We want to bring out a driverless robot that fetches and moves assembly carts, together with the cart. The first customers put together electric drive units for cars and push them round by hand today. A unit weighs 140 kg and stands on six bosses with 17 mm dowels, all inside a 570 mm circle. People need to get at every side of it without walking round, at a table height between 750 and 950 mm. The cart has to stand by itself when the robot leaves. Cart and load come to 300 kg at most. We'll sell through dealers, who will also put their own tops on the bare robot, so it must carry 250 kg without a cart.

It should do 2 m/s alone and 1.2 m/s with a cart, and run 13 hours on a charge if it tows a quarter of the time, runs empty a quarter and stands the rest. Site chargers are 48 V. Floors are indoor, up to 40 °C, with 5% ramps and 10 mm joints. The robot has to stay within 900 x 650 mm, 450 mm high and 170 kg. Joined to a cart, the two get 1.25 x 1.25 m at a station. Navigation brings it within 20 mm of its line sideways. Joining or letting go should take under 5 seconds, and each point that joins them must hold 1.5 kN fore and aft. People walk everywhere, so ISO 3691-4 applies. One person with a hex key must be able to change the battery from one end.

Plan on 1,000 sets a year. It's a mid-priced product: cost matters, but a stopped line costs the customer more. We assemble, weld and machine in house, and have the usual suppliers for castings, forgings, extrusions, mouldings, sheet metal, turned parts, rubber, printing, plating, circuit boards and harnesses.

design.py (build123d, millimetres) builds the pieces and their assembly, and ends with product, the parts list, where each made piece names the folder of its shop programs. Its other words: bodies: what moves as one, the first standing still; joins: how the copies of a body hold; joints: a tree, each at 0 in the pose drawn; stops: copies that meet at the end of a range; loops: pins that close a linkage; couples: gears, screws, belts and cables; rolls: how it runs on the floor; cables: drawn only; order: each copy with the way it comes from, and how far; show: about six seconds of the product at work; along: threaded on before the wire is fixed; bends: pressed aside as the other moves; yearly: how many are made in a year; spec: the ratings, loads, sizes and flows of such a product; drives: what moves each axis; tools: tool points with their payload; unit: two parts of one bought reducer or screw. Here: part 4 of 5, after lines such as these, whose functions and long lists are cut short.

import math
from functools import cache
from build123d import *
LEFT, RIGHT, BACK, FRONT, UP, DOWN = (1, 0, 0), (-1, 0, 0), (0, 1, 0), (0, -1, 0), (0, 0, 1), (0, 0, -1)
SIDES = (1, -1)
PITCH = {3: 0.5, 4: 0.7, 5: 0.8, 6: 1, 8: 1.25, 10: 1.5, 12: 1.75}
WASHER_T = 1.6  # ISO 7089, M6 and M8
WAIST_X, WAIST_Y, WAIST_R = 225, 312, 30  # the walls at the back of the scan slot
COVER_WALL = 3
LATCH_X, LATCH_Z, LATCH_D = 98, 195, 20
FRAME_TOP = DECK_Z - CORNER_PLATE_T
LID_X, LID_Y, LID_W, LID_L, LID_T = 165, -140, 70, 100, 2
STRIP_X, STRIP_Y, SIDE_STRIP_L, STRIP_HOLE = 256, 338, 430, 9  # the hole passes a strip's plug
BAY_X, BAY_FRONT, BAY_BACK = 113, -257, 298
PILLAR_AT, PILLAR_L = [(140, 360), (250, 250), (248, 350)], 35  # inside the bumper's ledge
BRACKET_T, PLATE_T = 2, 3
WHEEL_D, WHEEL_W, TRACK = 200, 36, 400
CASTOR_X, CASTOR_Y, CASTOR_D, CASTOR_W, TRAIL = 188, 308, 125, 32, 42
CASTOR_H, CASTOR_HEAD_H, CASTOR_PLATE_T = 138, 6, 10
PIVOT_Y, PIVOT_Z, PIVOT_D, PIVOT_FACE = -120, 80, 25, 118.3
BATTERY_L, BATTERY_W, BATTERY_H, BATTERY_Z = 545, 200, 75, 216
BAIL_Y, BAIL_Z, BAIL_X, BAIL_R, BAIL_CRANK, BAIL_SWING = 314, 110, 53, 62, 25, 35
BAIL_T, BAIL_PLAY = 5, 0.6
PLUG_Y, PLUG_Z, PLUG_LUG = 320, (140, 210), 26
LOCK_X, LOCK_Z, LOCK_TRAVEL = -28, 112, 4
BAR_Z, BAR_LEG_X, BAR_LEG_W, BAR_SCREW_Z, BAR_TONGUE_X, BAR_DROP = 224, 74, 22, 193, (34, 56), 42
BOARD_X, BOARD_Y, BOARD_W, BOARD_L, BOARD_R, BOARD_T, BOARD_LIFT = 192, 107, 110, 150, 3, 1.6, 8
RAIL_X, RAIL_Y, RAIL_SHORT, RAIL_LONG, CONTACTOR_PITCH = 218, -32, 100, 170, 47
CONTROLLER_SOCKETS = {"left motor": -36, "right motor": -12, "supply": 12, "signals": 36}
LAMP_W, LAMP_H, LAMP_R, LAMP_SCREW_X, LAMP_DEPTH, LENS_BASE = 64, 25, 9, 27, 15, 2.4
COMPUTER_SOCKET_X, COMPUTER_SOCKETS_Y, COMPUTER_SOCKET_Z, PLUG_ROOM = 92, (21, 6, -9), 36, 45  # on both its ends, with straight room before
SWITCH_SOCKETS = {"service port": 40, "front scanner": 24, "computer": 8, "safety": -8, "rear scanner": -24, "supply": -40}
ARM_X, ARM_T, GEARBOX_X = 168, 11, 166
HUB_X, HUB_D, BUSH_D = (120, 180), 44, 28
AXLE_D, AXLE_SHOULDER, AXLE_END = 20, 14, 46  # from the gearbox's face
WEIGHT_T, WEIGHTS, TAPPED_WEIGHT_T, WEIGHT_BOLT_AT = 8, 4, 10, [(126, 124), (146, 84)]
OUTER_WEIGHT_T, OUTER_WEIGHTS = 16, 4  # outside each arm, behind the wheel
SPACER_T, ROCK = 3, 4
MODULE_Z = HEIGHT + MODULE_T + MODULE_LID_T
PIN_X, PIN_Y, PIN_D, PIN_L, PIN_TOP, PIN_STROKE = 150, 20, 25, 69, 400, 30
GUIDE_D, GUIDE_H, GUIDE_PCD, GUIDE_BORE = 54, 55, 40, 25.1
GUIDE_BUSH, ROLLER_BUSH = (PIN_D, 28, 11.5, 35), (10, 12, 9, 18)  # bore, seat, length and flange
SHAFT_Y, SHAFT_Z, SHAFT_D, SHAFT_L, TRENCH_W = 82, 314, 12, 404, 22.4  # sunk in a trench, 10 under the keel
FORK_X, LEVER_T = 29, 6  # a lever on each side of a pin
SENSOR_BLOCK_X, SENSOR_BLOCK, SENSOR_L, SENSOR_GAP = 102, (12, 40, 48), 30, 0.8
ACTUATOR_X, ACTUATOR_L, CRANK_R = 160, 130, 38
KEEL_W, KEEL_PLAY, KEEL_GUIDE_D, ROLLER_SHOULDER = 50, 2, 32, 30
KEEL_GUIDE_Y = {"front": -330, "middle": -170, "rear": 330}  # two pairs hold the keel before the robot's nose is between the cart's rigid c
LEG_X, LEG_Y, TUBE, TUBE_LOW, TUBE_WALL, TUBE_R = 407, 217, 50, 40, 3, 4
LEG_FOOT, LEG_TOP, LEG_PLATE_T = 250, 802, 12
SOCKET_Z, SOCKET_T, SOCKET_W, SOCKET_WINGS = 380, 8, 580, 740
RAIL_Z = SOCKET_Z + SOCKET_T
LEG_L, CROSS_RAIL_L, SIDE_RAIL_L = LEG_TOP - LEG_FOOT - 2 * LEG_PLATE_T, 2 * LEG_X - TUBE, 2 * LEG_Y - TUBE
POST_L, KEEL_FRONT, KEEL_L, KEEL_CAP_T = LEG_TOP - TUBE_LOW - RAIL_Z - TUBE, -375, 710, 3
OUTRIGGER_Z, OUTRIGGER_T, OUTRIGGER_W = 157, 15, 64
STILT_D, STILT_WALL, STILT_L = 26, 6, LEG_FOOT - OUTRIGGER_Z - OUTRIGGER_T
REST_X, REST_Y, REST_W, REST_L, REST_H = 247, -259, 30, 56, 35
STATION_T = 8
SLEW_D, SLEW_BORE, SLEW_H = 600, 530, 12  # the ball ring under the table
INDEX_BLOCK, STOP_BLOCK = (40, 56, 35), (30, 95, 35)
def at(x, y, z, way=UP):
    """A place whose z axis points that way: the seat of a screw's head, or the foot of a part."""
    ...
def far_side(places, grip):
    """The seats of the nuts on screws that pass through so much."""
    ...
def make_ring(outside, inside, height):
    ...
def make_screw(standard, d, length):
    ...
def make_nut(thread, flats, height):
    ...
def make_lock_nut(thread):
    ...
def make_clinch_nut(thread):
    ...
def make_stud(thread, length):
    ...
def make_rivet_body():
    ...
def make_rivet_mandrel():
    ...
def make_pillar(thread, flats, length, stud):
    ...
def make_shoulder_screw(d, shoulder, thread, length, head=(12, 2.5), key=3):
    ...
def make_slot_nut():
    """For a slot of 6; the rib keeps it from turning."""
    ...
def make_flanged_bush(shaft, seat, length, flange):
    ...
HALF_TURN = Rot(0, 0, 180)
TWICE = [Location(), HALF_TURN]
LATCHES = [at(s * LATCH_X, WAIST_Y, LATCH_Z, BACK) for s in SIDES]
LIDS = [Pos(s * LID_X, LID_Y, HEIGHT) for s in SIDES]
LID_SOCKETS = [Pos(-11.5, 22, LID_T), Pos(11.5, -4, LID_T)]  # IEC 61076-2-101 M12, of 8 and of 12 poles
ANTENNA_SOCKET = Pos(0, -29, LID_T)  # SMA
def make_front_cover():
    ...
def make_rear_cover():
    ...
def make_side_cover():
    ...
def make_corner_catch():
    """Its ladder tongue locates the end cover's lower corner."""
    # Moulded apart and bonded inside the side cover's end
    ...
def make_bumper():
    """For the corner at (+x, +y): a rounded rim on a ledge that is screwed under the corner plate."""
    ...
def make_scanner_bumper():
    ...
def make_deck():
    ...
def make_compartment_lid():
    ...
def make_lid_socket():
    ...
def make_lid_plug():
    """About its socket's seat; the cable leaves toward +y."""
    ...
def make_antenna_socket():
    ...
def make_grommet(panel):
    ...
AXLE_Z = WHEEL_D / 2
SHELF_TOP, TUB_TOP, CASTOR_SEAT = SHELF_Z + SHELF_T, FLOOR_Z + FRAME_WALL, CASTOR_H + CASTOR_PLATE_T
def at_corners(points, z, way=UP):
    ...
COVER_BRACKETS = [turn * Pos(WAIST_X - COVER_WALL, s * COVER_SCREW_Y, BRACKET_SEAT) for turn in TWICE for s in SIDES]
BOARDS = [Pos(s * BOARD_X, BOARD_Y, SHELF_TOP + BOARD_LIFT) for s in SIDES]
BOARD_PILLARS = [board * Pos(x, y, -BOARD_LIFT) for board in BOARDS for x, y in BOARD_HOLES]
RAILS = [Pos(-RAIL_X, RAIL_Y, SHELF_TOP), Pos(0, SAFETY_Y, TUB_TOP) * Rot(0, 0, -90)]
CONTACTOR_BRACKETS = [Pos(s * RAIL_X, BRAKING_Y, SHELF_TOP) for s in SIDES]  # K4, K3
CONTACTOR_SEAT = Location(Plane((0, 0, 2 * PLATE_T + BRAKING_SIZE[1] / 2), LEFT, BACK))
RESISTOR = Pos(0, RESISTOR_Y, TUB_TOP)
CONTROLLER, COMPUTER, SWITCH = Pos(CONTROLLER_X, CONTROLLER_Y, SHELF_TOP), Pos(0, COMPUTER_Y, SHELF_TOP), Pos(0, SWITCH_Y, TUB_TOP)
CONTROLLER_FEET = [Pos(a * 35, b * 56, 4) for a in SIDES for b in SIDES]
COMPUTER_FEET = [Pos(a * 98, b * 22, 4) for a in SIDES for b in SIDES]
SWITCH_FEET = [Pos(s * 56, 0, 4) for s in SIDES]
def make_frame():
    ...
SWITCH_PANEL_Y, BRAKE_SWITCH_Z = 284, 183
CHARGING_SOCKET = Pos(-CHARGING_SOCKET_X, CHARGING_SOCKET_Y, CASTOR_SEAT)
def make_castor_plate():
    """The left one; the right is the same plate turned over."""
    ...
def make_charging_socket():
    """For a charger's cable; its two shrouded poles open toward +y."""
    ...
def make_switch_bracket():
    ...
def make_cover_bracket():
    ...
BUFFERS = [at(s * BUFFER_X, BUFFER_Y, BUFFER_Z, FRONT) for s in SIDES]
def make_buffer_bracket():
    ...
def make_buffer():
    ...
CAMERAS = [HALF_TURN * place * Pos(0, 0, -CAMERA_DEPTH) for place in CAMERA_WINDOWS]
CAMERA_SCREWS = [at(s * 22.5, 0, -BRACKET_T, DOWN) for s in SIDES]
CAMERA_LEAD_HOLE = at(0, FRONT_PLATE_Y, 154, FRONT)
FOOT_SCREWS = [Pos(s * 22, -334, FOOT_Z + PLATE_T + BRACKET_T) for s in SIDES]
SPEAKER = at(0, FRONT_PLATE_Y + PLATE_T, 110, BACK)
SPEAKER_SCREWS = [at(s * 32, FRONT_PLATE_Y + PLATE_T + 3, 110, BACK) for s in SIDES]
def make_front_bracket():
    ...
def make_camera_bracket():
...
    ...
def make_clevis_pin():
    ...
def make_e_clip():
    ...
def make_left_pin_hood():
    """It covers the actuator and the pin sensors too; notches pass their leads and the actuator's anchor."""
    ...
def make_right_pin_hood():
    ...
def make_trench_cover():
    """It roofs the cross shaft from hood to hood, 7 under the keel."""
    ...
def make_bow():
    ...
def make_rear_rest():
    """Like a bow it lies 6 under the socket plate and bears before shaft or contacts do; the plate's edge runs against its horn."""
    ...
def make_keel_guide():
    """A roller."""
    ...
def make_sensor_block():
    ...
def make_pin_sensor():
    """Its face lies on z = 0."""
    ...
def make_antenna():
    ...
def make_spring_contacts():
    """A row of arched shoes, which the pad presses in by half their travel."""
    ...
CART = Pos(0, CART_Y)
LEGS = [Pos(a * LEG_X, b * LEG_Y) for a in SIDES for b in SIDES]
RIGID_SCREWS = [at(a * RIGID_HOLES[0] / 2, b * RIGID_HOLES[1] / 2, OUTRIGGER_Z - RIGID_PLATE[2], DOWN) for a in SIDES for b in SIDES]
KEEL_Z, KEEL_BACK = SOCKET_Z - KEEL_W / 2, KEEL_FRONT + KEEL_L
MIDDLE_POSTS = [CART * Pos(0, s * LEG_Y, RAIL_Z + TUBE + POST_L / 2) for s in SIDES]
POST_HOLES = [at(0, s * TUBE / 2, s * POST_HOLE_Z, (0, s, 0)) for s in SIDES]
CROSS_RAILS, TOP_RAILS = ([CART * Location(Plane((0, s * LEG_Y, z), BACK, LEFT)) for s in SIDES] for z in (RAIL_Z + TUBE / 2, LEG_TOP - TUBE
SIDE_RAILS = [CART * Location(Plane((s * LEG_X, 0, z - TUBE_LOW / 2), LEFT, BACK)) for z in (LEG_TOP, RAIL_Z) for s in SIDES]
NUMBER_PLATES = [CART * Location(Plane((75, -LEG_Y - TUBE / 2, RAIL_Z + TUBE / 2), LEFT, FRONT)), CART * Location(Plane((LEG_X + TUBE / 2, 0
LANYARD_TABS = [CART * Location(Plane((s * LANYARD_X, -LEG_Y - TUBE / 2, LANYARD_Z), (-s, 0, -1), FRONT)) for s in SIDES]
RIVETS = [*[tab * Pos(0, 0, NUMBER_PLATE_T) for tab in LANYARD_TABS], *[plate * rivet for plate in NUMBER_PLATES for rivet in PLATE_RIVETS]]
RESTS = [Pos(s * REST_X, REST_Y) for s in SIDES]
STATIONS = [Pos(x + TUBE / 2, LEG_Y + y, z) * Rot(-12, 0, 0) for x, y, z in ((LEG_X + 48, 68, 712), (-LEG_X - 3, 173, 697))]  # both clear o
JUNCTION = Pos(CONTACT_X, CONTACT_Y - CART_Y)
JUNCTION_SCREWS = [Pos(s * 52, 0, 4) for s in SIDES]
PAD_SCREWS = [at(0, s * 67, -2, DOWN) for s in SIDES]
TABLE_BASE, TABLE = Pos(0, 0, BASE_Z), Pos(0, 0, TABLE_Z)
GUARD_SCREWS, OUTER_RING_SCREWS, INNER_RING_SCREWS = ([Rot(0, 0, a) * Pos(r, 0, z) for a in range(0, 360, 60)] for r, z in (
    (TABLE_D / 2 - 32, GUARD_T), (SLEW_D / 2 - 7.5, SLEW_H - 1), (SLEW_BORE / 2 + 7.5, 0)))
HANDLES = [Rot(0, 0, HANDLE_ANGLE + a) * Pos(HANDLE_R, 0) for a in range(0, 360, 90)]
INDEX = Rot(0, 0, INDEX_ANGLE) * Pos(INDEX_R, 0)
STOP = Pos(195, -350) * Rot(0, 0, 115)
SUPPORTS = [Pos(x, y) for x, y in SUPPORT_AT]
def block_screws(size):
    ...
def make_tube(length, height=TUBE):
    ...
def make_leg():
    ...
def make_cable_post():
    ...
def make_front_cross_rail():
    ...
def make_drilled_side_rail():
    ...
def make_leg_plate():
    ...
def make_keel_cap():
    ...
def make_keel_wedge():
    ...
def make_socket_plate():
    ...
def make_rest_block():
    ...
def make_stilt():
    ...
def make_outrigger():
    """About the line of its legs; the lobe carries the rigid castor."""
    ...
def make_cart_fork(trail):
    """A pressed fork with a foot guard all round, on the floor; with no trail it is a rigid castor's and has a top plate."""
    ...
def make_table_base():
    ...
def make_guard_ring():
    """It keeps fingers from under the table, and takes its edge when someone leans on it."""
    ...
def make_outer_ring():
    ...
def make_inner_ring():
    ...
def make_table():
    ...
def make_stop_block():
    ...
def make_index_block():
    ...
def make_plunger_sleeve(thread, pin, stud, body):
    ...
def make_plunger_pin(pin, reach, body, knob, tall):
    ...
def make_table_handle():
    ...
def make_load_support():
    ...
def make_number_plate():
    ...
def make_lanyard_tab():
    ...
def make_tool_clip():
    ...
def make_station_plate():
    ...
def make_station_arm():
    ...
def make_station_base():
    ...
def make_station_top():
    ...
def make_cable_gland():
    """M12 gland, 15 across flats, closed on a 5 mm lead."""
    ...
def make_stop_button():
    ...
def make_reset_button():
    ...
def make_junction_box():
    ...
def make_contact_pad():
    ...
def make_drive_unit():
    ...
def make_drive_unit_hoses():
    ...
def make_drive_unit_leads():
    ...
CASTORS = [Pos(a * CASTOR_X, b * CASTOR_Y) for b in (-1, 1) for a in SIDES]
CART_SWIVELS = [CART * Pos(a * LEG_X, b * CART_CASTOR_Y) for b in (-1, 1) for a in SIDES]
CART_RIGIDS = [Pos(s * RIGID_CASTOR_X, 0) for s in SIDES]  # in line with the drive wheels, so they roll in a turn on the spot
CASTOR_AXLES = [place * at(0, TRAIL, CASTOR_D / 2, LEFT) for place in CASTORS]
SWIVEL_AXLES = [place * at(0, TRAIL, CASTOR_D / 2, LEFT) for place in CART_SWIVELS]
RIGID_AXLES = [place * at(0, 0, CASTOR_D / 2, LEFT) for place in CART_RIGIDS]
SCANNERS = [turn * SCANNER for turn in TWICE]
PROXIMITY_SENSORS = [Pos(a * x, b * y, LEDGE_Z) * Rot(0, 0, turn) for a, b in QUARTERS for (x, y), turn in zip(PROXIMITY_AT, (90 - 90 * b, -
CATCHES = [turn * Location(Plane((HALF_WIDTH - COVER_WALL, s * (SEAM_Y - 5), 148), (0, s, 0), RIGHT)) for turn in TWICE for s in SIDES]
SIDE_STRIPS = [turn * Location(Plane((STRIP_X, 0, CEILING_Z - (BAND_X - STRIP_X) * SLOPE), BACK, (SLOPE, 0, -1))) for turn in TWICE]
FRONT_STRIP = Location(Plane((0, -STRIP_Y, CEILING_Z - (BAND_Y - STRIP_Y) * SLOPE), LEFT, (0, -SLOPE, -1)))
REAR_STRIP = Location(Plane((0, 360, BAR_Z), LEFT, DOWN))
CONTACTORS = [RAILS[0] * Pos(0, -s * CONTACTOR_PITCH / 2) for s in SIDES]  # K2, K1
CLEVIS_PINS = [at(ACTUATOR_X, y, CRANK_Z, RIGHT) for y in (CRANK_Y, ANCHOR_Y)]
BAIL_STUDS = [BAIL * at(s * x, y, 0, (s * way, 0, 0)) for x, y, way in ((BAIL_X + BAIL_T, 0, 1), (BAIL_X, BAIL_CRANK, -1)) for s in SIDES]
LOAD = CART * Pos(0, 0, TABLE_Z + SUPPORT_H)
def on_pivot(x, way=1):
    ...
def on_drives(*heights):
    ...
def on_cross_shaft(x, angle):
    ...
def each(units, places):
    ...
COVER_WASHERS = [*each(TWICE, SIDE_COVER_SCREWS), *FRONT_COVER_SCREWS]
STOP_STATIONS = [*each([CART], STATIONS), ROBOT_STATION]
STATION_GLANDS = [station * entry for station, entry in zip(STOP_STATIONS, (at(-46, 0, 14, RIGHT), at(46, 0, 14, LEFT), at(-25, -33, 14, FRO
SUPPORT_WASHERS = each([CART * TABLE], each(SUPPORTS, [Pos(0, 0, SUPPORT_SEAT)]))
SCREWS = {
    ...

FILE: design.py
    "Stilt bolt": ("ISO4762", 12, 110, each([CART], each(LEGS, [at(0, 0, OUTRIGGER_Z, DOWN)]))),
    "Cart castor bolt": ("ISO10642", 12, 30, each(CART_SWIVELS, [Pos(0, 0, OUTRIGGER_Z + OUTRIGGER_T)])),
    "Rigid castor screw": ("ISO4762", 8, 16, each(CART_RIGIDS, RIGID_SCREWS)),
    "Rest bolt": ("ISO4017", 12, 80, each([CART], each(RESTS, [at(0, 0, SOCKET_Z - REST_H, DOWN)]))),
    "Station screw": ("ISO7380", 4, 16, each([CART], each(STATIONS, STATION_SCREWS))),
    "Junction screw": ("ISO4762", 4, 10, each([CART * JUNCTION * Pos(0, 0, RAIL_Z)], JUNCTION_SCREWS)),
    "Pad screw": ("ISO7380", 4, 8, each([CART * JUNCTION * Pos(0, 0, SOCKET_Z)], PAD_SCREWS)),
    "Base screw": ("ISO10642", 12, 30, each([CART * TABLE_BASE], LEGS)),
    "Ring screw": ("ISO10642", 5, 20, each([CART * TABLE_BASE], [*GUARD_SCREWS, *OUTER_RING_SCREWS])),
    "Table screw": ("ISO10642", 5, 25, each([CART * TABLE], INNER_RING_SCREWS)),
    "Fixture screw": ("ISO4762", 6, 45, each([CART * TABLE * INDEX], block_screws(INDEX_BLOCK)) + each([CART * TABLE * STOP], block_screws(STOP_BLOCK))),
    "Support screw": ("ISO4762", 8, 60, each(SUPPORT_WASHERS, [Pos(0, 0, WASHER_T)])),
}


def screws(name):
    *size, places = SCREWS[name]
    return places * make_screw(*size)


if __name__ == "__main__":
    assembly = Compound(children=[
        make_frame(),  # Frame-1
        *([Location(), Pos(0, 0, CASTOR_H + CASTOR_SEAT) * Rot(0, 180, 0)] * make_castor_plate()),  # Castor plate
        *(each(CASTORS, [Pos(0, 0, CASTOR_H)]) * make_castor_head()),  # Castor head
        *(CASTORS * make_castor_fork()),  # Castor fork
        *(CASTOR_AXLES * make_castor_wheel()),  # Castor wheel
        *(CASTOR_AXLES * make_castor_tyre()),  # Castor tyre
        at(0, PIVOT_Y, PIVOT_Z, LEFT) * make_pivot_shaft(),  # Pivot shaft-1
        *(on_pivot(CIRCLIP_X - SPACER_T) * make_spacer_disc()),  # Spacer disc
        *(on_pivot(CIRCLIP_X + 0.05) * make_circlip()),  # Circlip
        make_left_bogie_arm(),  # Left bogie arm-1
        make_right_bogie_arm(),  # Right bogie arm-1
        *([*on_pivot(HUB_X[1]), *on_pivot(HUB_X[0], -1)] * make_pivot_bush()),  # Pivot bush
        *([Pos(s * (ARM_X - (k + 0.5) * WEIGHT_T), 0) for s in SIDES for k in range(WEIGHTS)] * make_weight()),  # Traction weight
        *([Pos(s * (ARM_X - WEIGHTS * WEIGHT_T - TAPPED_WEIGHT_T / 2), 0) for s in SIDES] * make_weight(tapped=True)),  # Tapped weight
        *([Pos(s * (ARM_X + ARM_T + (k + 0.5) * OUTER_WEIGHT_T), 0) for s in SIDES for k in range(OUTER_WEIGHTS)] * make_outer_weight()),  # Outer weight
        *(WEIGHT_BOLTS * make_ring(20, 10.5, 2)),  # Weight washer
        *(DRIVES * make_gearbox()),  # Gearbox
        *(on_drives(-23, -8) * make_ring(47, 25.1, 12)),  # Output bearing
        *(on_drives(5) * make_ring(40, 25.05, 7)),  # Lip seal
        *(DRIVES * make_output_shaft()),  # Output shaft
        *(DRIVES * make_motor_housing()),  # Motor housing
        *(DRIVES * make_motor_stator()),  # Motor stator
        *(on_drives(-66, -122) * make_ring(28, 12.1, 8)),  # Rotor bearing
        *(DRIVES * make_motor_rotor()),  # Motor rotor

        *(DRIVES * make_brake()),  # Brake
        *(on_drives(-128) * make_ring(58, 12, 5.8)),  # Brake disc
        *(DRIVES * make_encoder()),  # Encoder
        *(on_drives(-152) * make_ring(36, 12, 3)),  # Encoder disc
        *(each(DRIVES, [KEY]) * make_key()),  # Key
        *(DRIVES * make_wheel_hub()),  # Wheel hub
        *(on_drives(AXLE_END) * make_axle_washer()),  # Axle washer
        *(DRIVES * make_wheel_centre()),  # Wheel centre
        *(on_drives(WHEEL_Z) * make_tyre()),  # Tyre
        *(DRIVES * make_wheel_ring()),  # Wheel ring
        *(COVER_BRACKETS * make_cover_bracket()),  # Cover bracket
        make_front_bracket(),  # Front bracket-1
        *(far_side(COVER_WASHERS, COVER_WALL + PLATE_T) * make_clinch_nut(6)),  # Cover nut
        *(far_side(SPEAKER_SCREWS, 3 + PLATE_T) * make_clinch_nut(4)),  # Speaker nut
        CAMERA_LEAD_HOLE * make_grommet(PLATE_T),  # Camera grommet-1
        HALF_TURN * make_camera_bracket(),  # Camera bracket-1
        *(CAMERAS * make_camera()),  # Depth camera
        make_charging_contacts(),  # Charging contacts-1
        Location(Plane(SPEAKER.position, LEFT, BACK)) * make_speaker(),  # Speaker-1
        make_buffer_bracket(),  # Buffer bracket-1
        *(BUFFERS * make_buffer()),  # Buffer
        make_switch_bracket(),  # Switch bracket-1
        at(CASTOR_X, SWITCH_PANEL_Y, BRAKE_SWITCH_Z, BACK) * make_brake_switch(),  # Brake release switch-1
        SERVICE_PORT * make_service_port(),  # Service port-1
        at(CASTOR_X, SWITCH_PANEL_Y - BRACKET_T, BRAKE_SWITCH_Z, FRONT) * make_nut(22, 26, 5),  # Panel nut-1
        SERVICE_PORT * at(0, 0, -PLATE_T, DOWN) * make_nut(20, 24, 5),  # Port nut-1
        make_battery_shelf(),  # Battery shelf-1
        Pos(0, BAY_BACK, BATTERY_Z) * make_battery(),  # Battery-1
        make_connector_carrier(),  # Connector carrier-1
        make_battery_bar(),  # Battery bar-1
        *(BAR_WASHERS * make_ring(10, 5.3, 1)),  # Bar washer
        *(BAR_NUTS * make_slot_nut()),  # Bar nut
        make_connector_slide(),  # Connector slide-1
        *(PLUG_STUDS * make_stud(4, 35)),  # Plug stud
        make_battery_plug(),  # Battery plug-1
        *(PLUG_NUTS * make_lock_nut(4)),  # Plug nut
        BAIL * make_battery_lever(),  # Battery lever-1
        BAIL * make_lever_grip(),  # Lever grip-1
        *(SLIDE_STUDS * make_shoulder_screw(6, 4, 5, 10)),  # Slide stud
        *(far_side(SLIDE_STUDS, PLATE_T) * make_lock_nut(5)),  # Slide nut
        *(BAIL_STUDS * make_shoulder_screw(6, 4, 5, BAIL_T)),  # Lever stud
        LOCK * make_clinch_nut(6),  # Plunger nut-1
        LOCK_SEAT * make_plunger_sleeve(6, 4, 6, 12),  # Lock sleeve-1
        LOCK_SEAT * make_plunger_pin(4, 10, 12, 21, 12),  # Lock pin-1
        CHARGING_SOCKET * make_charging_socket(),  # Charging socket-1
        RAILS[0] * make_rail(RAIL_SHORT),  # Short rail-1
        RAILS[1] * make_rail(RAIL_LONG),  # Long rail-1
        *(CONTACTOR_BRACKETS * make_contactor_bracket()),  # Contactor bracket
        *(each(CONTACTOR_BRACKETS, [CONTACTOR_SEAT]) * make_braking_contactor()),  # Braking contactor
        *(CONTACTORS * make_contactor()),  # Contactor
        RAILS[1] * make_safety_controller(),  # Safety controller-1
        RESISTOR * make_braking_resistor(),  # Braking resistor-1
        CONTROLLER * make_case((82, 100, 30), (82, 124), CONTROLLER_FEET, [(-41, y, 17) for y in CONTROLLER_SOCKETS.values()]),  # Motor controller-1
        COMPUTER * make_case((180, 64, 50), (208, 64), COMPUTER_FEET, [(s * (COMPUTER_SOCKET_X - 6), y, COMPUTER_SOCKET_Z) for s in SIDES for y in COMPUTER_SOCKETS_Y]),  # Computer-1
        SWITCH * make_case((100, 80, 32), (122, 80), SWITCH_FEET, [(x, 0, 32) for x in SWITCH_SOCKETS.values()]),  # Ethernet switch-1
        *(BOARD_PILLARS * make_pillar(3, 5.5, BOARD_LIFT, 6)),  # Board pillar
        BOARDS[0] * make_board(),  # Carrier board-1
        BOARDS[1] * make_board(),  # Power board-1
        *(TWICE * make_corner_plate()),  # Corner plate
        *(TWICE * make_scanner_corner_plate()),  # Scanner corner plate
        *(TWICE * make_bumper()),  # Bumper
        *(TWICE * make_scanner_bumper()),  # Scanner bumper
        *(PROXIMITY_SENSORS * make_proximity_sensor()),  # Proximity sensor
        *(at_corners(PILLAR_AT, FRAME_TOP, DOWN) * make_pillar(5, 8, PILLAR_L, 7)),  # Corner pillar
        *(TWICE * make_lamp_bracket()),  # Lamp bracket
        *(TWICE * make_scanner_bracket()),  # Scanner bracket
        *(far_side(each(LAMPS, LAMP_SCREWS), BOARD_T + LENS_BASE + BRACKET_T) * make_clinch_nut(3)),  # Lamp nut
        *(SCANNERS * make_scanner_base()),  # Scanner base
        *(SCANNERS * make_scanner()),  # Laser scanner
        PANEL * make_control_panel(),  # Control panel-1
        *(LAMPS * make_lamp_board()),  # Lamp board
        *(each(LAMPS, [Pos(0, 0, BOARD_T)]) * make_lens()),  # Lens
        *(TWICE * make_side_cover()),  # Side cover
        *(CATCHES * make_corner_catch()),  # Corner catch
        *(SIDE_STRIPS * make_light_strip(SIDE_STRIP_L)),  # Side light strip
        HALF_TURN * make_front_cover(),  # Front cover-1
        make_rear_cover(),  # Rear cover-1
        FRONT_STRIP * make_light_strip(260),  # Front light strip-1
        REAR_STRIP * make_light_strip(200),  # Rear light strip-1
        *(COVER_WASHERS * make_ring(12, 6.4, WASHER_T)),  # Cover washer
        *(LATCHES * make_push_latch()),  # Push latch
        *(far_side(LATCHES, COVER_WALL) * make_nut(LATCH_D, 24, 4)),  # Latch nut
        make_deck(),  # Deck-1
        *(LIDS * make_compartment_lid()),  # Compartment lid
        *(each(LIDS, LID_SOCKETS[:1]) * make_lid_socket()),  # Eight-pole socket
        *(each(LIDS, LID_SOCKETS[1:]) * make_lid_socket()),  # Twelve-pole socket
        *(far_side(each(LIDS, LID_SOCKETS), LID_T) * make_nut(16, 19, 3)),  # Socket nut
        *(each(LIDS, [ANTENNA_SOCKET]) * make_antenna_socket()),  # Antenna socket
        *(each(LIDS, [ANTENNA_SOCKET]) * make_nut(6.35, 8, 2)),  # Antenna nut
        *(each(LIDS, LID_SOCKETS[:1]) * make_lid_plug()),  # Eight-pole plug
        *(each(LIDS, LID_SOCKETS[1:]) * make_lid_plug()),  # Twelve-pole plug
        make_module_body(),  # Module body-1
        make_module_lid(),  # Module lid-1
        *(PIN_GUIDES * make_pin_guide()),  # Pin guide
        *(each(PIN_GUIDES, [Pos(0, 0, GUIDE_H)]) * make_flanged_bush(*GUIDE_BUSH)),  # Guide bush
        *(lowered(PIN_GUIDES, PIN_TOP - PIN_L) * make_coupling_pin()),  # Coupling pin
        *([at(s * PIN_X, PIN_Y, CROSS_PIN_HEIGHT, LEFT) for s in SIDES] * make_cross_pin()),  # Cross pin
        at(0, SHAFT_Y, SHAFT_Z, LEFT) * make_cross_shaft(),  # Cross shaft-1
        *([on_cross_shaft(x - LEVER_T / 2, 180 - LEVER_RISE) for x in LEVERS_X] * make_pin_lever()),  # Pin lever
        on_cross_shaft(ACTUATOR_X - LEVER_T / 2, 90 - CRANK_LEAN) * make_crank(),  # Crank-1
        *(SHAFT_BLOCKS * make_shaft_block()),  # Shaft block
        ANCHOR * make_actuator_anchor(),  # Actuator anchor-1
        Pos(ACTUATOR_X, ANCHOR_Y, CRANK_Z) * make_actuator_case(),  # Actuator case-1
        Pos(ACTUATOR_X, CRANK_Y, CRANK_Z) * make_actuator_rod(),  # Actuator rod-1
        *(CLEVIS_PINS * make_clevis_pin()),  # Clevis pin
        *(each(CLEVIS_PINS, [Pos(0, 0, 8.12)]) * make_e_clip()),  # E-clip
        make_left_pin_hood(),  # Left pin hood-1
        make_right_pin_hood(),  # Right pin hood-1
        make_trench_cover(),  # Trench cover-1
        *(BOWS * make_bow()),  # Bow
        *(REAR_RESTS * make_rear_rest()),  # Rear rest
        *(KEEL_GUIDES * make_keel_guide()),  # Keel guide
        *(each(KEEL_GUIDES, [at(0, 0, 0, DOWN), Pos(0, 0, KEEL_GUIDE_H)]) * make_flanged_bush(*ROLLER_BUSH)),  # Roller bush
        *(lowered(ROLLER_SCREWS, MODULE_Z) * make_ring(16, 8.4, WASHER_T)),  # Roller washer
        *(ROLLER_SCREWS * make_shoulder_screw(ROLLER_BUSH[0], ROLLER_SHOULDER, 8, 13, (16, 7), 5)),  # Roller screw
        SENSOR_POST * make_sensor_block(),  # Sensor block-1
        *(PIN_SENSORS * make_pin_sensor()),  # Pin sensor
        *(each([SENSOR_POST], SENSOR_SEATS) * make_nut(8, 13, 4)),  # Sensor nut
        *(ANTENNAS * make_antenna()),  # Antenna
        CONTACTS * make_spring_contacts(),  # Spring contacts-1
        *([CART * Pos(0, 0, (LEG_FOOT + LEG_TOP) / 2) * leg * TWICE[leg.position.X < 0] for leg in LEGS] * make_leg()),  # Leg
        *(each([CART * Pos(0, 0, z) for z in (LEG_FOOT, LEG_TOP - LEG_PLATE_T)], LEGS) * make_leg_plate()),  # Leg plate
        CROSS_RAILS[0] * make_tube(CROSS_RAIL_L),  # Cross rail-1
        CROSS_RAILS[1] * make_front_cross_rail(),  # Front cross rail-1
        *(TOP_RAILS * make_tube(CROSS_RAIL_L, TUBE_LOW)),  # Top rail
        SIDE_RAILS[0] * make_drilled_side_rail(),  # Drilled side rail-1
        *(SIDE_RAILS[1:] * make_tube(SIDE_RAIL_L, TUBE_LOW)),  # Side rail
        MIDDLE_POSTS[1] * make_tube(POST_L),  # Middle post-1
        MIDDLE_POSTS[0] * make_cable_post(),  # Cable post-1
        *(each(MIDDLE_POSTS[:1], POST_HOLES) * make_grommet(TUBE_WALL)),  # Post grommet
        CART * Pos(0, 0, RAIL_Z) * make_socket_plate(),  # Socket plate-1
        CART * at(0, KEEL_FRONT + KEEL_L / 2, KEEL_Z, BACK) * make_tube(KEEL_L),  # Keel-1
        *([CART * Location(Plane((0, y, KEEL_Z), LEFT, way)) for y, way in ((KEEL_BACK, BACK), (KEEL_FRONT, FRONT))] * make_keel_cap()),  # Keel cap
        CART * Pos(0, KEEL_BACK + KEEL_CAP_T, SOCKET_Z - KEEL_W) * make_keel_wedge(),  # Keel wedge-1
        CART * STATIONS[0] * make_station_plate(),  # Station plate-1
        CART * STATIONS[1] * make_station_arm(),  # Station arm-1
        *(STOP_STATIONS * make_station_base()),  # Stop station base
        *(STOP_STATIONS * make_station_top()),  # Stop station top
        *(each(STOP_STATIONS, [Pos(-16, 0, 64)]) * make_stop_button()),  # Stop button
        *(each(STOP_STATIONS, [Pos(24, 0, 52)]) * make_reset_button()),  # Reset button
        *(STATION_GLANDS * make_cable_gland()),  # Cable gland
        CART * JUNCTION * Pos(0, 0, RAIL_Z) * make_junction_box(),  # Junction box-1
        CART * JUNCTION * Pos(0, 0, SOCKET_Z) * make_contact_pad(),  # Contact pad-1
        *(each([CART * Pos(0, 0, SOCKET_Z)], RESTS) * make_rest_block()),  # Rest block
        *(each([CART * Pos(0, 0, RAIL_Z)], RESTS) * make_lock_nut(12)),  # Rest nut
        *(NUMBER_PLATES * make_number_plate()),  # Number plate
        *(LANYARD_TABS * make_lanyard_tab()),  # Lanyard tab
        *(RIVETS * make_rivet_body()),  # Blind rivet
        *(RIVETS * make_rivet_mandrel()),  # Rivet mandrel
        CART * Pos(LEG_X, 34, RAIL_Z) * make_tool_clip(),  # Tool clip-1
        *(each([CART * Pos(0, 0, LEG_FOOT - STILT_L)], LEGS) * make_stilt()),  # Stilt
        *([CART * turn * Pos(LEG_X, 0, OUTRIGGER_Z + OUTRIGGER_T) for turn in TWICE] * make_outrigger()),  # Outrigger
        *(each(CART_SWIVELS, [Pos(0, 0, OUTRIGGER_Z)]) * make_castor_head()),  # Cart castor head
        *(CART_SWIVELS * make_cart_fork(TRAIL)),  # Cart castor fork
        *(SWIVEL_AXLES * make_castor_wheel()),  # Cart castor wheel
        *(SWIVEL_AXLES * make_castor_tyre()),  # Cart castor tyre
        *(CART_RIGIDS * make_cart_fork(0)),  # Rigid castor fork
        *(RIGID_AXLES * make_castor_wheel()),  # Rigid castor wheel
        *(RIGID_AXLES * make_castor_tyre()),  # Rigid castor tyre
        CART * TABLE_BASE * make_table_base(),  # Table base-1
        CART * TABLE_BASE * make_guard_ring(),  # Guard ring-1
        CART * TABLE_BASE * make_outer_ring(),  # Table bearing outer ring-1
        CART * TABLE_BASE * make_inner_ring(),  # Table bearing inner ring-1
        CART * TABLE * make_table(),  # Table-1
        CART * TABLE * INDEX * make_index_block(),  # Index block-1
        CART * TABLE * INDEX * Pos(0, 0, INDEX_BLOCK[2]) * make_plunger_sleeve(12, 8, 18, 22),  # Index sleeve-1
        CART * TABLE * INDEX * Pos(0, 0, INDEX_BLOCK[2]) * make_plunger_pin(8, 70, 22, 28, 16),  # Index pin-1
        CART * TABLE * STOP * make_stop_block(),  # Stop block-1
        *(each([CART * TABLE], HANDLES) * make_table_handle()),  # Table handle
        *(each([CART * TABLE], SUPPORTS) * make_load_support()),  # Load support
        *(SUPPORT_WASHERS * make_ring(16, 8.4, WASHER_T)),  # Support washer
        LOAD * make_drive_unit(),  # Car drive unit-1
        LOAD * make_drive_unit_hoses(),  # Car drive unit hoses-1
        LOAD * make_drive_unit_leads(),  # Car drive unit leads-1
        *screws("Castor plate screw"),  # Castor plate screw
        *screws("Castor bolt"),  # Castor bolt
        *screws("Front castor screw"),  # Front castor screw
        *screws("Gearbox screw"),  # Gearbox screw
        *screws("Axle screw"),  # Axle screw
        *screws("Wheel screw"),  # Wheel screw
        *screws("Weight bolt"),  # Weight bolt
        *screws("Cover bracket screw"),  # Cover bracket screw
        *screws("Front bracket screw"),  # Front bracket screw
        *screws("Foot screw"),  # Foot screw
        *screws("Camera screw"),  # Camera screw
        *screws("Speaker screw"),  # Speaker screw
        *screws("Shelf screw"),  # Shelf screw
        *screws("Carrier screw"),  # Carrier screw
        *screws("Bar screw"),  # Bar screw
        *screws("Bracket screw"),  # Bracket screw
        *screws("Rail screw"),  # Rail screw
        *screws("Contactor screw"),  # Contactor screw
        *screws("Contactor bracket screw"),  # Contactor bracket screw
        *screws("Charging socket screw"),  # Charging socket screw
        *screws("Unit screw"),  # Unit screw
        *screws("Board screw"),  # Board screw
        *screws("Corner screw"),  # Corner screw
        *screws("Bumper screw"),  # Bumper screw
        *screws("Sensor screw"),  # Sensor screw
        *screws("Pillar screw"),  # Pillar screw
        *screws("Lamp screw"),  # Lamp screw
        *screws("Scanner screw"),  # Scanner screw
        *screws("Panel screw"),  # Panel screw
        *screws("Cover screw"),  # Cover screw
        *screws("Lid screw"),  # Lid screw
        *screws("Deck bolt"),  # Deck bolt
        *screws("Module lid screw"),  # Module lid screw
        *screws("Hood screw"),  # Hood screw
        *screws("Guide screw"),  # Guide screw
        *screws("Block screw"),  # Block screw
        *screws("Anchor screw"),  # Anchor screw
        *screws("Module station screw"),  # Module station screw
        *screws("Contact screw"),  # Contact screw
        *screws("Stilt bolt"),  # Stilt bolt
        *screws("Cart castor bolt"),  # Cart castor bolt
        *screws("Rigid castor screw"),  # Rigid castor screw
        *screws("Rest bolt"),  # Rest bolt
        *screws("Station screw"),  # Station screw
        *screws("Junction screw"),  # Junction screw
        *screws("Pad screw"),  # Pad screw
        *screws("Base screw"),  # Base screw
        *screws("Ring screw"),  # Ring screw
        *screws("Table screw"),  # Table screw
        *screws("Fixture screw"),  # Fixture screw
        *screws("Support screw"),  # Support screw
    ])


# ---------------------------------------------------------------- pieces


def made(material, finish, *names):
    return {name: {"folder": name.lower().replace(" ", "_"), "material": material, "finish": finish} for name in names}


def bought(what, material, finish, grams, threads=(), **words):
    return {"bought": what, "material": material, "finish": finish, "grams": grams, **({"threads": list(threads)} if threads else {}), **words}


def threads(places, d, length, start=0, male=False, pitch=None):
    return [{"male": male, "d": d, "pitch": pitch or PITCH[d], "from": (place * Pos(0, 0, -start)).position, "to": (place * Pos(0, 0, -start - length)).position} for place in places]


def copies(name, *numbers):
    return [f"{name}-{n}" for n in numbers]


def first(name, count):
    return copies(name, *range(1, count + 1))


def share(name, k, count=1):
    """The copies that belong to the k-th of several like sub-assemblies."""
    return copies(name, *range(k * count + 1, (k + 1) * count + 1))


def nth(k, *names):
    return [f"{name}-{k + 1}" for name in names]


def every(*names):
    return [copy for name in names for copy in first(name, len(SCREWS[name][3]))]


HERE = [Location()]
GEARMOTOR = "planetary gearbox 20:1 with brushless motor 48 V 500 W, spring brake 24 V 2 N m and safety sine-cosine encoder"
CASTOR = "swivel castor 125 x 32, polyurethane, M12 socket, foot guard, 200 kg"
CART_CASTOR = "swivel castor 125 x 32, 157 high, M12 socket, box foot guard, 200 kg"
RIGID_CASTOR = "rigid castor 125 x 32, 157 high, hole pattern 80 x 60, box foot guard, 200 kg"
LASER_SCANNER = "safety laser scanner 275 degrees, 24 V 4 W, with switched fields and Ethernet"
ACTUATOR = "electric linear actuator 24 V, 500 N, 5 mm/s, stroke 20, self-locking, with adjustable end switches"
TABLE_BEARING = "turntable ball bearing ring 600 x 530 x 12, 300 kg"
STATION = "emergency stop station 92 x 66, 40 mm head, 2 NC, with reset button"
M12_RATINGS = {"Eight": "8 pins, 30 V, 2 A", "Twelve": "12 pins, 30 V, 1.5 A"}
COMPOSITE = "mild steel strip with sintered bronze and PTFE lining"
BLIND_RIVET = "blind rivet 4 x 10 with dome head, set in a grip of 5"
CAR_UNIT = "electric drive unit of a car"
COVER_GREY, CART_YELLOW = "#58636b plastic", "#f2d200 paint"

pieces = {
    **made("aluminium A356", "aluminium", "Frame"),
    **made("ductile iron", "black paint", "Left bogie arm", "Right bogie arm"),
    **made("steel C45", "blackened steel", "Pivot shaft", "Wheel hub"),
    **made("mild steel S235", "zinc steel", "Castor plate", "Spacer disc", "Axle washer", "Wheel ring", "Traction weight", "Tapped weight", "Outer weight", "Deck", "Module body",
           "Cross shaft", "Pin lever", "Crank", "Keel guide", "Stilt", "Outrigger", "Actuator anchor", "Battery lever"),
    **made("steel DC01", "zinc steel", "Cover bracket", "Front bracket", "Camera bracket", "Scanner bracket", "Connector carrier", "Connector slide", "Battery bar", "Contactor bracket"),
    **made("steel DC01", "black paint", "Switch bracket", "Lamp bracket", "Compartment lid"),
    **made("stainless steel 304", "stainless steel", "Buffer bracket", "Trench cover"),
    **made("aluminium 5052-H32", "aluminium", "Battery shelf", "Module lid", "Left pin hood", "Right pin hood"),
    **made("aluminium 6061-T6", "aluminium", "Wheel centre", "Corner plate", "Scanner corner plate", "Bow", "Rest block", "Table base", "Table", "Index block", "Stop block", "Rear rest", "Sensor block"),
    **made("TPU", "#2c2e31 plastic", "Tyre", "Bumper", "Scanner bumper"),
    **made("PC-ABS", COVER_GREY, "Front cover", "Rear cover", "Side cover", "Corner catch"),
    **made("PC", "white plastic", "Lens"),
    **made("FR4", "green", "Lamp board", "Power board", "Carrier board"),
    **made("cast iron", "cast iron", "Pin guide"),
    **made("case-hardening steel 16MnCr5", "bright steel", "Coupling pin"),
    **made("acetal (POM)", "black plastic", "Shaft block", "Guard ring", "Load support"),
    **made("aluminium 5052-H32", "#14378c paint", "Number plate"),
    **made("mild steel S235", CART_YELLOW, "Leg", "Leg plate", "Cross rail", "Front cross rail", "Top rail", "Side rail", "Drilled side rail", "Middle post", "Cable post",
           "Socket plate", "Keel", "Keel cap", "Keel wedge", "Station plate", "Station arm"),
    "Gearbox": bought(GEARMOTOR, "steel", "blackened steel", 1150, threads(GEARBOX_SCREWS, 6, 14, ARM_X + ARM_T - GEARBOX_X)),
    "Output bearing": bought(GEARMOTOR, "steel", "bright steel", 80),  # 6005-2RS
    "Lip seal": bought(GEARMOTOR, "steel and NBR", "black", 9),  # 25 x 40 x 7
    "Output shaft": bought(GEARMOTOR, "steel", "bright steel", 520, threads([Pos(0, 0, AXLE_END - 1)], 6, 16)),
    "Motor housing": bought(GEARMOTOR, "aluminium", "black paint", 330),
    "Motor stator": bought(GEARMOTOR, "laminated steel and copper", "copper", 820),
    "Rotor bearing": bought(GEARMOTOR, "steel", "bright steel", 22),  # 6001-2Z
    "Motor rotor": bought(GEARMOTOR, "steel with neodymium magnets", "nickel", 430),
    "Brake": bought(GEARMOTOR, "steel", "zinc steel", 560),
    "Brake disc": bought(GEARMOTOR, "steel with friction linings", "dark grey", 60),
    "Encoder": bought(GEARMOTOR, "PBT", "black plastic", 30),
    "Encoder disc": bought(GEARMOTOR, "ferrite", "dark grey", 12),
    "Key": bought("parallel key DIN6885 A 6 x 6 x 25, steel C45", "steel C45", "bright steel", 6.7),
    "Pivot bush": bought("flanged plain bush 25 x 28 x 21.5, flange 35, plastic", "filled pa6 with solid lubricant", "dark grey plastic", 4.65),
    "Circlip": bought("shaft circlip DIN 471 25 x 1.2, groove 23.9 x 1.3", "spring steel", "blackened spring steel", 1.8, flexible=True),
    "Castor head": bought(CASTOR, "steel", "zinc steel", 130, threads(HERE, 12, 16)),
    "Castor fork": bought(CASTOR, "steel", "black paint", 420),
    "Castor wheel": bought(CASTOR, "PA6", "black plastic", 250),
    "Castor tyre": bought(CASTOR, "polyurethane", "#8d959b plastic", 170),
    "Cart castor head": bought(CART_CASTOR, "steel", "zinc steel", 130, threads(HERE, 12, 16)),
    "Cart castor fork": bought(CART_CASTOR, "steel", "zinc steel", 950),
    "Cart castor wheel": bought(CART_CASTOR, "PA6", "dark grey plastic", 250),

    "Cart castor tyre": bought(CART_CASTOR, "polyurethane", "#565c60 plastic", 170),
    "Rigid castor fork": bought(RIGID_CASTOR, "steel", "zinc steel", 1000),
    "Rigid castor wheel": bought(RIGID_CASTOR, "PA6", "dark grey plastic", 250),
    "Rigid castor tyre": bought(RIGID_CASTOR, "polyurethane", "#565c60 plastic", 170),
    "Depth camera": bought("stereo depth camera 90 x 25 x 25, USB 3, 5 V 2 W", "aluminium", "black", 75, threads(CAMERA_SCREWS, 3, 5, BRACKET_T)),
    "Charging contacts": bought("charging contact plate, 2 poles, 60 V 40 A", "brass in PA6", "brass", 170, threads(FOOT_SCREWS, 5, 8.5, PLATE_T + BRACKET_T)),
    "Speaker": bought("loudspeaker 50 with two lugs, 8 ohm, 3 W", "steel", "black", 55),
    "Buffer": {"bought": "FOOT 10x3"},
    "Brake release switch": bought("compact selector switch 22 mm, 24 V 3 A, 1 NO and 1 NC", "PA6", "black plastic", 30, threads(HERE, 22, 14, 2, True, 1.5)),
    "Service port": bought("RJ45 panel coupler for a 20 mm hole", "PA6", "black plastic", 15, threads(HERE, 20, 14, 2, True, 1.5)),
    "Port nut": bought("panel nut M20 x 1.5", "PA6", "black plastic", 2, threads(HERE, 20, 5, -5, pitch=1.5)),
    "Panel nut": bought("panel nut M22 x 1.5", "PA6", "black plastic", 2.5, threads(HERE, 22, 5, -5, pitch=1.5)),
    "Battery": bought("lithium-ion battery 48 V 34 Ah with protection board (BMS), fuse and thermistor", "cells in an aluminium case", "dark grey paint", 14000),
    "Battery plug": bought("battery connector DIN 43589, 80 A, with pilot contacts", "PA6", "dark grey plastic", 160),
    "Bar washer": {"bought": "ISO7089 M5"},
    "Bar nut": bought("T-slot nut, slot 6, M5, steel", "mild steel", "zinc steel", 6.4, threads(HERE, 5, 5.9, -5)),
    "Lever grip": bought("self-fusing grip tape, 1.5 thick", "rubber", "black rubber", 8),
    "Plug stud": {"bought": "STUD M4x35"},
    "Plug nut": {"bought": "ISO10511 M4"},
    "Slide stud": bought("low-head shoulder screw 6 x 4, M5, thread 10 long", "stainless steel", "stainless steel", 4.4, threads(HERE, 5, 10, male=True)),
    "Slide nut": {"bought": "ISO7040 M5"},
    "Lever stud": bought("low-head shoulder screw 6 x 4, M5, thread 5 long", "stainless steel", "stainless steel", 3.7, threads(HERE, 5, BAIL_T, male=True)),
    "Plunger nut": {"bought": "CLINCH M6"},
    "Cover nut": {"bought": "CLINCH M6"},
    "Speaker nut": {"bought": "CLINCH M4"},
    "Lamp nut": {"bought": "CLINCH M3"},
    "Lock sleeve": bought("index plunger M6, pin 4, travel 4", "steel", "zinc steel", 8, threads(HERE, 6, 6, male=True)),
    "Lock pin": bought("index plunger M6, pin 4, travel 4", "steel pin with a brass knob", "brass", 38),
    "Short rail": bought("top-hat rail EN 60715 35 x 7.5 x 100", "steel", "zinc steel", 35),
    "Long rail": bought("top-hat rail EN 60715 35 x 7.5 x 170", "steel", "zinc steel", 60),
    "Contactor": bought("DC contactor 60 V 80 A, terminals for 16 mm2, coil 24 V with economiser, 1.7 W held, mirror contact, with rail clip", "PA6 and copper", "grey plastic", 260),
    "Braking contactor": bought("contactor with 3 changeover poles of 40 A, terminals for 6 mm2, coil 24 V 3.7 W, mirror contact, with screw feet", "PA6 and copper", "grey plastic", 330),
    "Safety controller": bought("modular safety PLC 24 V 10 W, 24 inputs, 2 sine-cosine encoder inputs with monitored supplies, 12 outputs of 2 A, Ethernet, with rail clip", "PC", "#e8c410 plastic", 900),
    "Braking resistor": bought("braking resistor 5.6 ohm 100 W, 120 x 40 x 20, with thermal cut-out", "wire in an aluminium case", "dark grey paint", 200),
    "Charging socket": bought("shrouded battery connector, 2 poles, 50 A", "PC and copper", "black plastic", 45),
    "Motor controller": bought("dual brushless motor controller 48 V, 2 x 30 A peak, with a separate logic supply", "aluminium", "black paint", 450),
    "Computer": bought("fanless box computer 24 V 25 W with CAN port, Wi-Fi and inertial unit", "aluminium", "dark grey paint", 950),
    "Ethernet switch": bought("Ethernet switch, 5 ports and a supply socket, 24 V 3 W", "steel", "grey paint", 330),
    "Board pillar": bought("brass board spacer M3, 8 long, with stud", "brass", "brass", 1.8, [*threads(HERE, 3, 6, male=True), *threads(HERE, 3, 6, -BOARD_LIFT)]),
    "Corner pillar": bought("male-female hexagon standoff M5 x 35 + 7, 8 across flats, steel", "steel", "zinc steel", 15, [*threads(HERE, 5, 7, male=True), *threads(HERE, 5, 10, -PILLAR_L)]),
    "Proximity sensor": bought("infrared proximity sensor 5 V", "ABS", "black plastic", 5),
    "Scanner base": bought(LASER_SCANNER, "aluminium", "#f0c000 paint", 170, threads(SCANNER_SCREWS, 5, 8, BRACKET_T)),
    "Laser scanner": bought(LASER_SCANNER, "aluminium and PC", "black", 500),
    "Control panel": bought("keypad with three lit buttons, 24 V", "ABS", "black plastic", 60, threads(PANEL_SCREWS, 4, 10, BRACKET_T)),
    "Side light strip": bought("self-adhesive LED strip 24 V 4.3 W, 430 long", "PC", "#1e9bff plastic", 15),
    "Front light strip": bought("self-adhesive LED strip 24 V 2.6 W, 260 long", "PC", "#1e9bff plastic", 9),
    "Rear light strip": bought("self-adhesive LED strip 24 V 2 W, 200 long", "PC", "#1e9bff plastic", 7),
    "Push latch": bought("push-button panel clip for a 20 mm hole", "acetal", "light grey plastic", 2.3, threads(HERE, LATCH_D, 6, 2, True, 1), flexible=True),
    "Latch nut": bought("panel nut M20 x 1", "PA6", "light grey plastic", 0.9, threads(HERE, LATCH_D, 4, -4, pitch=1)),
    **{f"{name}-pole socket": bought(f"panel socket M12 A, {rating}", "brass, nickel plated", "nickel", 21, [*threads(HERE, 16, 15, male=True, pitch=1.5), *threads(HERE, 12, 9, -4, pitch=1)])
       for name, rating in M12_RATINGS.items()},
    **{f"{name}-pole plug": bought(f"angled cable plug M12 A with screw ring, {rating}", "PA66 and brass", "black plastic", 23, threads(HERE, 12, 8.5, -4, True, 1)) for name, rating in M12_RATINGS.items()},
    "Socket nut": bought("panel nut M16 x 1.5", "brass, nickel plated", "nickel", 2.8, threads(HERE, 16, 3, -3, pitch=1.5)),
    "Antenna socket": bought("SMA bulkhead jack", "brass", "brass", 4, threads(HERE, 6.35, 11, -9, True, 0.7)),
    "Antenna nut": bought("SMA panel nut 1/4-36", "brass", "brass", 0.4, threads(HERE, 6.35, 2, -2, pitch=0.7)),
    **{f"{place} grommet": bought("rubber grommet for a 20 mm hole, 20 x 15, 3 mm panel", "rubber", "black rubber", 2.2, flexible=True) for place in ("Camera", "Post")},
    "Cross pin": bought("centre-grooved pin ISO 8742 8 x 75", "steel", "bright steel", 29),
    "Guide bush": bought("flanged composite bush 25 x 28 x 11.5, flange 35", COMPOSITE, "tin-plated steel", 14.67),
    "Roller bush": bought("flanged composite bush 10 x 12 x 9, flange 18", COMPOSITE, "tin-plated steel", 3.39),
    "Roller screw": bought("shoulder screw 10 x 30, M8, ISO 7379, 12.9", "alloy steel 12.9", "blackened steel", 32.7, threads(HERE, 8, 10.2, 2.8, True)),
    "Roller washer": {"bought": "ISO7089 M8"},
    "Actuator case": bought(ACTUATOR, "aluminium", "aluminium", 330),
    "Actuator rod": bought(ACTUATOR, "stainless steel", "chrome", 90),
    "Clevis pin": bought("grooved clevis pin 6 x 19", "steel", "zinc steel", 5),
    "E-clip": {"bought": "DIN6799 5"},
    "Pin sensor": bought("flush inductive sensor M8 x 1 x 30, range 1.5, 24 V", "stainless steel", "stainless steel", 9, threads(HERE, 8, SENSOR_L, male=True, pitch=1)),
    "Sensor nut": {"bought": "ISO4035 M8x1"},
    "Antenna": bought("Wi-Fi puck antenna with M8 stud", "ASA and brass", "black plastic", 30, threads(HERE, 8, 11, male=True)),
    "Spring contacts": bought("sprung current collector, 8 poles, travel 24, 24 V 2 A", "PA6 and brass", "dark grey plastic", 150),
    "Contact pad": bought("contact pad with ramps, 6 long and 2 short tracks, 24 V 2 A", "PA6 and brass", "brass", 130),
    "Junction box": bought("junction box 90 x 70 x 76 with terminals", "ABS", "light grey plastic", 180),
    "Stop station base": bought(STATION, "PC", "light grey plastic", 70, threads(STATION_SCREWS, 4, 10, STATION_T)),
    "Stop station top": bought(STATION, "PC", "#e9e04a plastic", 90),
    "Stop button": bought(STATION, "PA6", "#d0281e plastic", 25),
    "Reset button": bought(STATION, "PA6", "black plastic", 20),
    "Cable gland": bought(STATION, "PA6", "light grey plastic", 4),
    "Cover washer": {"bought": "ISO7089 M6"},
    "Weight washer": {"bought": "ISO7089 M10"},
    "Support washer": {"bought": "ISO7089 M8"},
    "Rest nut": {"bought": "ISO7040 M12"},
    "Blind rivet": bought(BLIND_RIVET, "aluminium AlMg3.5", "aluminium", 0.38, set=True),
    "Rivet mandrel": bought(BLIND_RIVET, "mild steel", "zinc steel", 0.43),
    "Tool clip": bought("self-adhesive tool clip 30", "PA6", "black plastic", 10),
    "Lanyard tab": bought("wire lanyard 1.5 with rivet tab", "stainless steel", "stainless steel", 3),
    "Table bearing outer ring": bought(TABLE_BEARING, "aluminium", "aluminium", 900),
    "Table bearing inner ring": bought(TABLE_BEARING, "aluminium with steel balls", "aluminium", 1050, threads(lowered(INNER_RING_SCREWS, SLEW_H), 5, SLEW_H - 1)),
    "Index sleeve": bought("index plunger M12, long pin 8, travel 10", "steel", "blackened steel", 33, threads(HERE, 12, 18, male=True)),
    "Index pin": bought("index plunger M12, long pin 8, travel 10", "steel pin with a PA6 knob", "black", 48),
    "Table handle": bought("tapered handle 26 x 82 with M8 stud", "PA6 and steel", "black plastic", 50, threads(HERE, 8, 12, male=True)),
    "Car drive unit": bought(CAR_UNIT, "aluminium", "aluminium", 138000, prop=True),
    "Car drive unit hoses": bought(CAR_UNIT, "PA6", "black plastic", 1100, prop=True),
    "Car drive unit leads": bought(CAR_UNIT, "copper in PVC", "#f2641e plastic", 900, prop=True),
    **{name: {"bought": f"{standard} M{d}x{length}"} for name, (standard, d, length, _) in SCREWS.items()},
}

# ---------------------------------------------------------------- what moves

HANDS = ("left", "right")
PLACES = ("front left", "front right", "rear left", "rear right")
ROLLERS = [f"{row} {hand} roller" for row in KEEL_GUIDE_Y for hand in HANDS]
CROSS_TUBES, SIDE_TUBES = nth(0, "Cross rail", "Front cross rail"), ["Drilled side rail-1", *first("Side rail", 3)]
CART_FRAME = [*first("Leg", 4), *first("Leg plate", 8), *CROSS_TUBES, *first("Top rail", 2), *SIDE_TUBES, "Middle post-1", "Cable post-1",
              "Socket plate-1", "Keel-1", *first("Keel cap", 2), "Keel wedge-1", "Station plate-1", "Station arm-1"]
STATION_PARTS = ("Stop station base", "Stop station top", "Stop button", "Reset button", "Cable gland")
CAR_UNIT_PARTS = nth(0, "Car drive unit", "Car drive unit hoses", "Car drive unit leads")


def gearmotor_case(k):
    return [*nth(k, "Gearbox", "Lip seal", "Motor housing", "Motor stator", "Brake", "Encoder"), *share("Output bearing", k, 2), *share("Rotor bearing", k, 2)]


bodies = {
    "frame": ["Frame-1"],
    **{f"{hand} bogie": [f"{hand.title()} bogie arm-1", *copies("Pivot bush", k + 1, k + 3), *gearmotor_case(k), *share("Gearbox screw", k, 4), *share("Traction weight", k, WEIGHTS),
                         *share("Weight washer", k, 2), *share("Weight bolt", k, 2), *share("Outer weight", k, OUTER_WEIGHTS), *nth(k, "Tapped weight", "Castor head", "Front castor screw")] for k, hand in enumerate(HANDS)},
    **{f"{hand} wheel": [*nth(k, "Output shaft", "Key", "Wheel hub", "Axle washer", "Axle screw", "Wheel centre", "Tyre", "Wheel ring"), *share("Wheel screw", k, 6)] for k, hand in enumerate(HANDS)},
    **{f"{hand} rotor": nth(k, "Motor rotor", "Brake disc", "Encoder disc") for k, hand in enumerate(HANDS)},
    **{f"{place} swivel": nth(k, "Castor fork") for k, place in enumerate(PLACES)},
    **{f"{place} castor wheel": nth(k, "Castor wheel", "Castor tyre") for k, place in enumerate(PLACES)},
    "battery lever": ["Battery lever-1", "Lever grip-1", *first("Lever stud", 4)],
    "battery plug": ["Connector slide-1", "Battery plug-1", "Plunger nut-1", "Lock sleeve-1", *first("Plug stud", 2), *first("Plug nut", 2)],
    "lever lock": ["Lock pin-1"],
    "rear cover": ["Rear cover-1", *first("Push latch", 2), *first("Latch nut", 2)],
    "battery bar": ["Battery bar-1", "Rear light strip-1", *first("Bar washer", 2), *first("Bar nut", 2), *every("Bar screw")],
    "battery": ["Battery-1"],
    "actuator swing": ["Actuator case-1", "Clevis pin-2", "E-clip-2"],
    "pin drive": ["Actuator rod-1", "Clevis pin-1", "E-clip-1"],
    "cross shaft": ["Cross shaft-1", "Crank-1", *first("Pin lever", 4)],
    **{f"{hand} pin": nth(k, "Coupling pin", "Cross pin") for k, hand in enumerate(HANDS)},
    **{roller: [*nth(k, "Keel guide"), *share("Roller bush", k, 2)] for k, roller in enumerate(ROLLERS)},
    "cart": [*CART_FRAME, *nth(0, *STATION_PARTS), *nth(1, *STATION_PARTS), *nth(0, "Junction box", "Contact pad", "Tool clip", "Table base", "Guard ring", "Table bearing outer ring"),
             *[copy for name in ("Rest block", "Rest nut", "Number plate", "Lanyard tab", "Post grommet", "Outrigger", "Rigid castor fork") for copy in first(name, 2)],
             *first("Stilt", 4), *first("Cart castor head", 4), *first("Blind rivet", len(RIVETS)), *first("Rivet mandrel", len(RIVETS)),
             *every("Stilt bolt", "Cart castor bolt", "Rigid castor screw", "Rest bolt", "Station screw", "Junction screw", "Pad screw", "Base screw", "Ring screw")],
    **{f"cart {place} swivel": nth(k, "Cart castor fork") for k, place in enumerate(PLACES)},
    **{f"cart {place} wheel": nth(k, "Cart castor wheel", "Cart castor tyre") for k, place in enumerate(PLACES)},
    **{f"cart middle {hand} wheel": nth(k, "Rigid castor wheel", "Rigid castor tyre") for k, hand in enumerate(HANDS)},
    "turntable": [*nth(0, "Table", "Table bearing inner ring", "Index block", "Index sleeve", "Stop block"), *first("Table handle", 4), *first("Load support", len(SUPPORTS)), *first("Support washer", len(SUPPORTS)),
                  *every("Table screw", "Fixture screw", "Support screw"), *CAR_UNIT_PARTS],
    "table index": ["Index pin-1"],
}


def joint(name, kind, on, point, axis, **words):
    return {"name": name, "type": kind, "on": on, "moves": name, "at": point, "axis": axis, **words}


OPENED = {"rear cover": 800, "lever lock": LOCK_TRAVEL, "battery plug": -PLUG_TRAVEL}
joints = [
    *[joint(f"{hand} bogie", "hinge", "frame", (s * sum(HUB_X) / 2, PIVOT_Y, PIVOT_Z), LEFT, range=[-ROCK, ROCK], holds_by="load") for s, hand in zip(SIDES, HANDS)],
    *[joint(f"{hand} wheel", "hinge", f"{hand} bogie", (s * TRACK / 2, 0, AXLE_Z), LEFT) for s, hand in zip(SIDES, HANDS)],
    *[joint(f"{hand} rotor", "hinge", f"{hand} bogie", place.position, LEFT) for place, hand in zip(on_drives(-90), HANDS)],
    *[joint(f"{name} swivel", "hinge", on, place.position + (0, 0, CASTOR_H), UP) for name, on, place in zip(PLACES, ("left bogie", "right bogie", "frame", "frame"), CASTORS)],
    *[joint(f"{name} castor wheel", "hinge", f"{name} swivel", axle.position, LEFT) for name, axle in zip(PLACES, CASTOR_AXLES)],
    joint("battery lever", "hinge", "frame", BAIL.position, LEFT, range=[-2 * BAIL_SWING, 0], after={"lever lock": LOCK_TRAVEL}, holds_by=["Lock pin-1", "Connector carrier-1"]),
    joint("battery plug", "slide", "frame", (0, CARRIER_Y, PLUG_Z[0]), UP, range=[-PLUG_TRAVEL, 0], after={"lever lock": LOCK_TRAVEL}, holds_by=["Lock pin-1", "Connector carrier-1"]),
    joint("lever lock", "slide", "battery plug", LOCK.position, BACK, range=[0, LOCK_TRAVEL]),
    # The battery is changed from the rear: cover off, plug down, bar down, battery out
    joint("rear cover", "slide", "frame", (0, WAIST_Y, LATCH_Z), BACK, range=[0, OPENED["rear cover"]], comes_out=True, holds_by=["Push latch-1", "Connector carrier-1"]),
    joint("battery bar", "slide", "frame", (0, CARRIER_Y, BAR_SCREW_Z), UP, range=[-BAR_DROP, 0], after=OPENED, holds_by=["Bar nut-1", "Connector carrier-1"]),
    joint("battery", "slide", "frame", (0, BAY_BACK, BATTERY_Z), BACK, range=[0, BATTERY_L + 100], after={**OPENED, "battery bar": -BAR_DROP}, comes_out=True),
    joint("actuator swing", "hinge", "frame", CLEVIS_PINS[1].position, LEFT, range=[-1, 1]),
    joint("pin drive", "slide", "actuator swing", CLEVIS_PINS[0].position, FRONT, range=[0, ACTUATOR_STROKE]),
    joint("cross shaft", "hinge", "frame", (0, SHAFT_Y, SHAFT_Z), LEFT, range=[0, 2 * CRANK_LEAN]),
    *[joint(f"{hand} pin", "slide", "frame", guide.position, UP, range=[-PIN_STROKE, 0]) for guide, hand in zip(PIN_GUIDES, HANDS)],
    *[joint(roller, "hinge", "frame", place.position, UP) for roller, place in zip(ROLLERS, KEEL_GUIDES)],
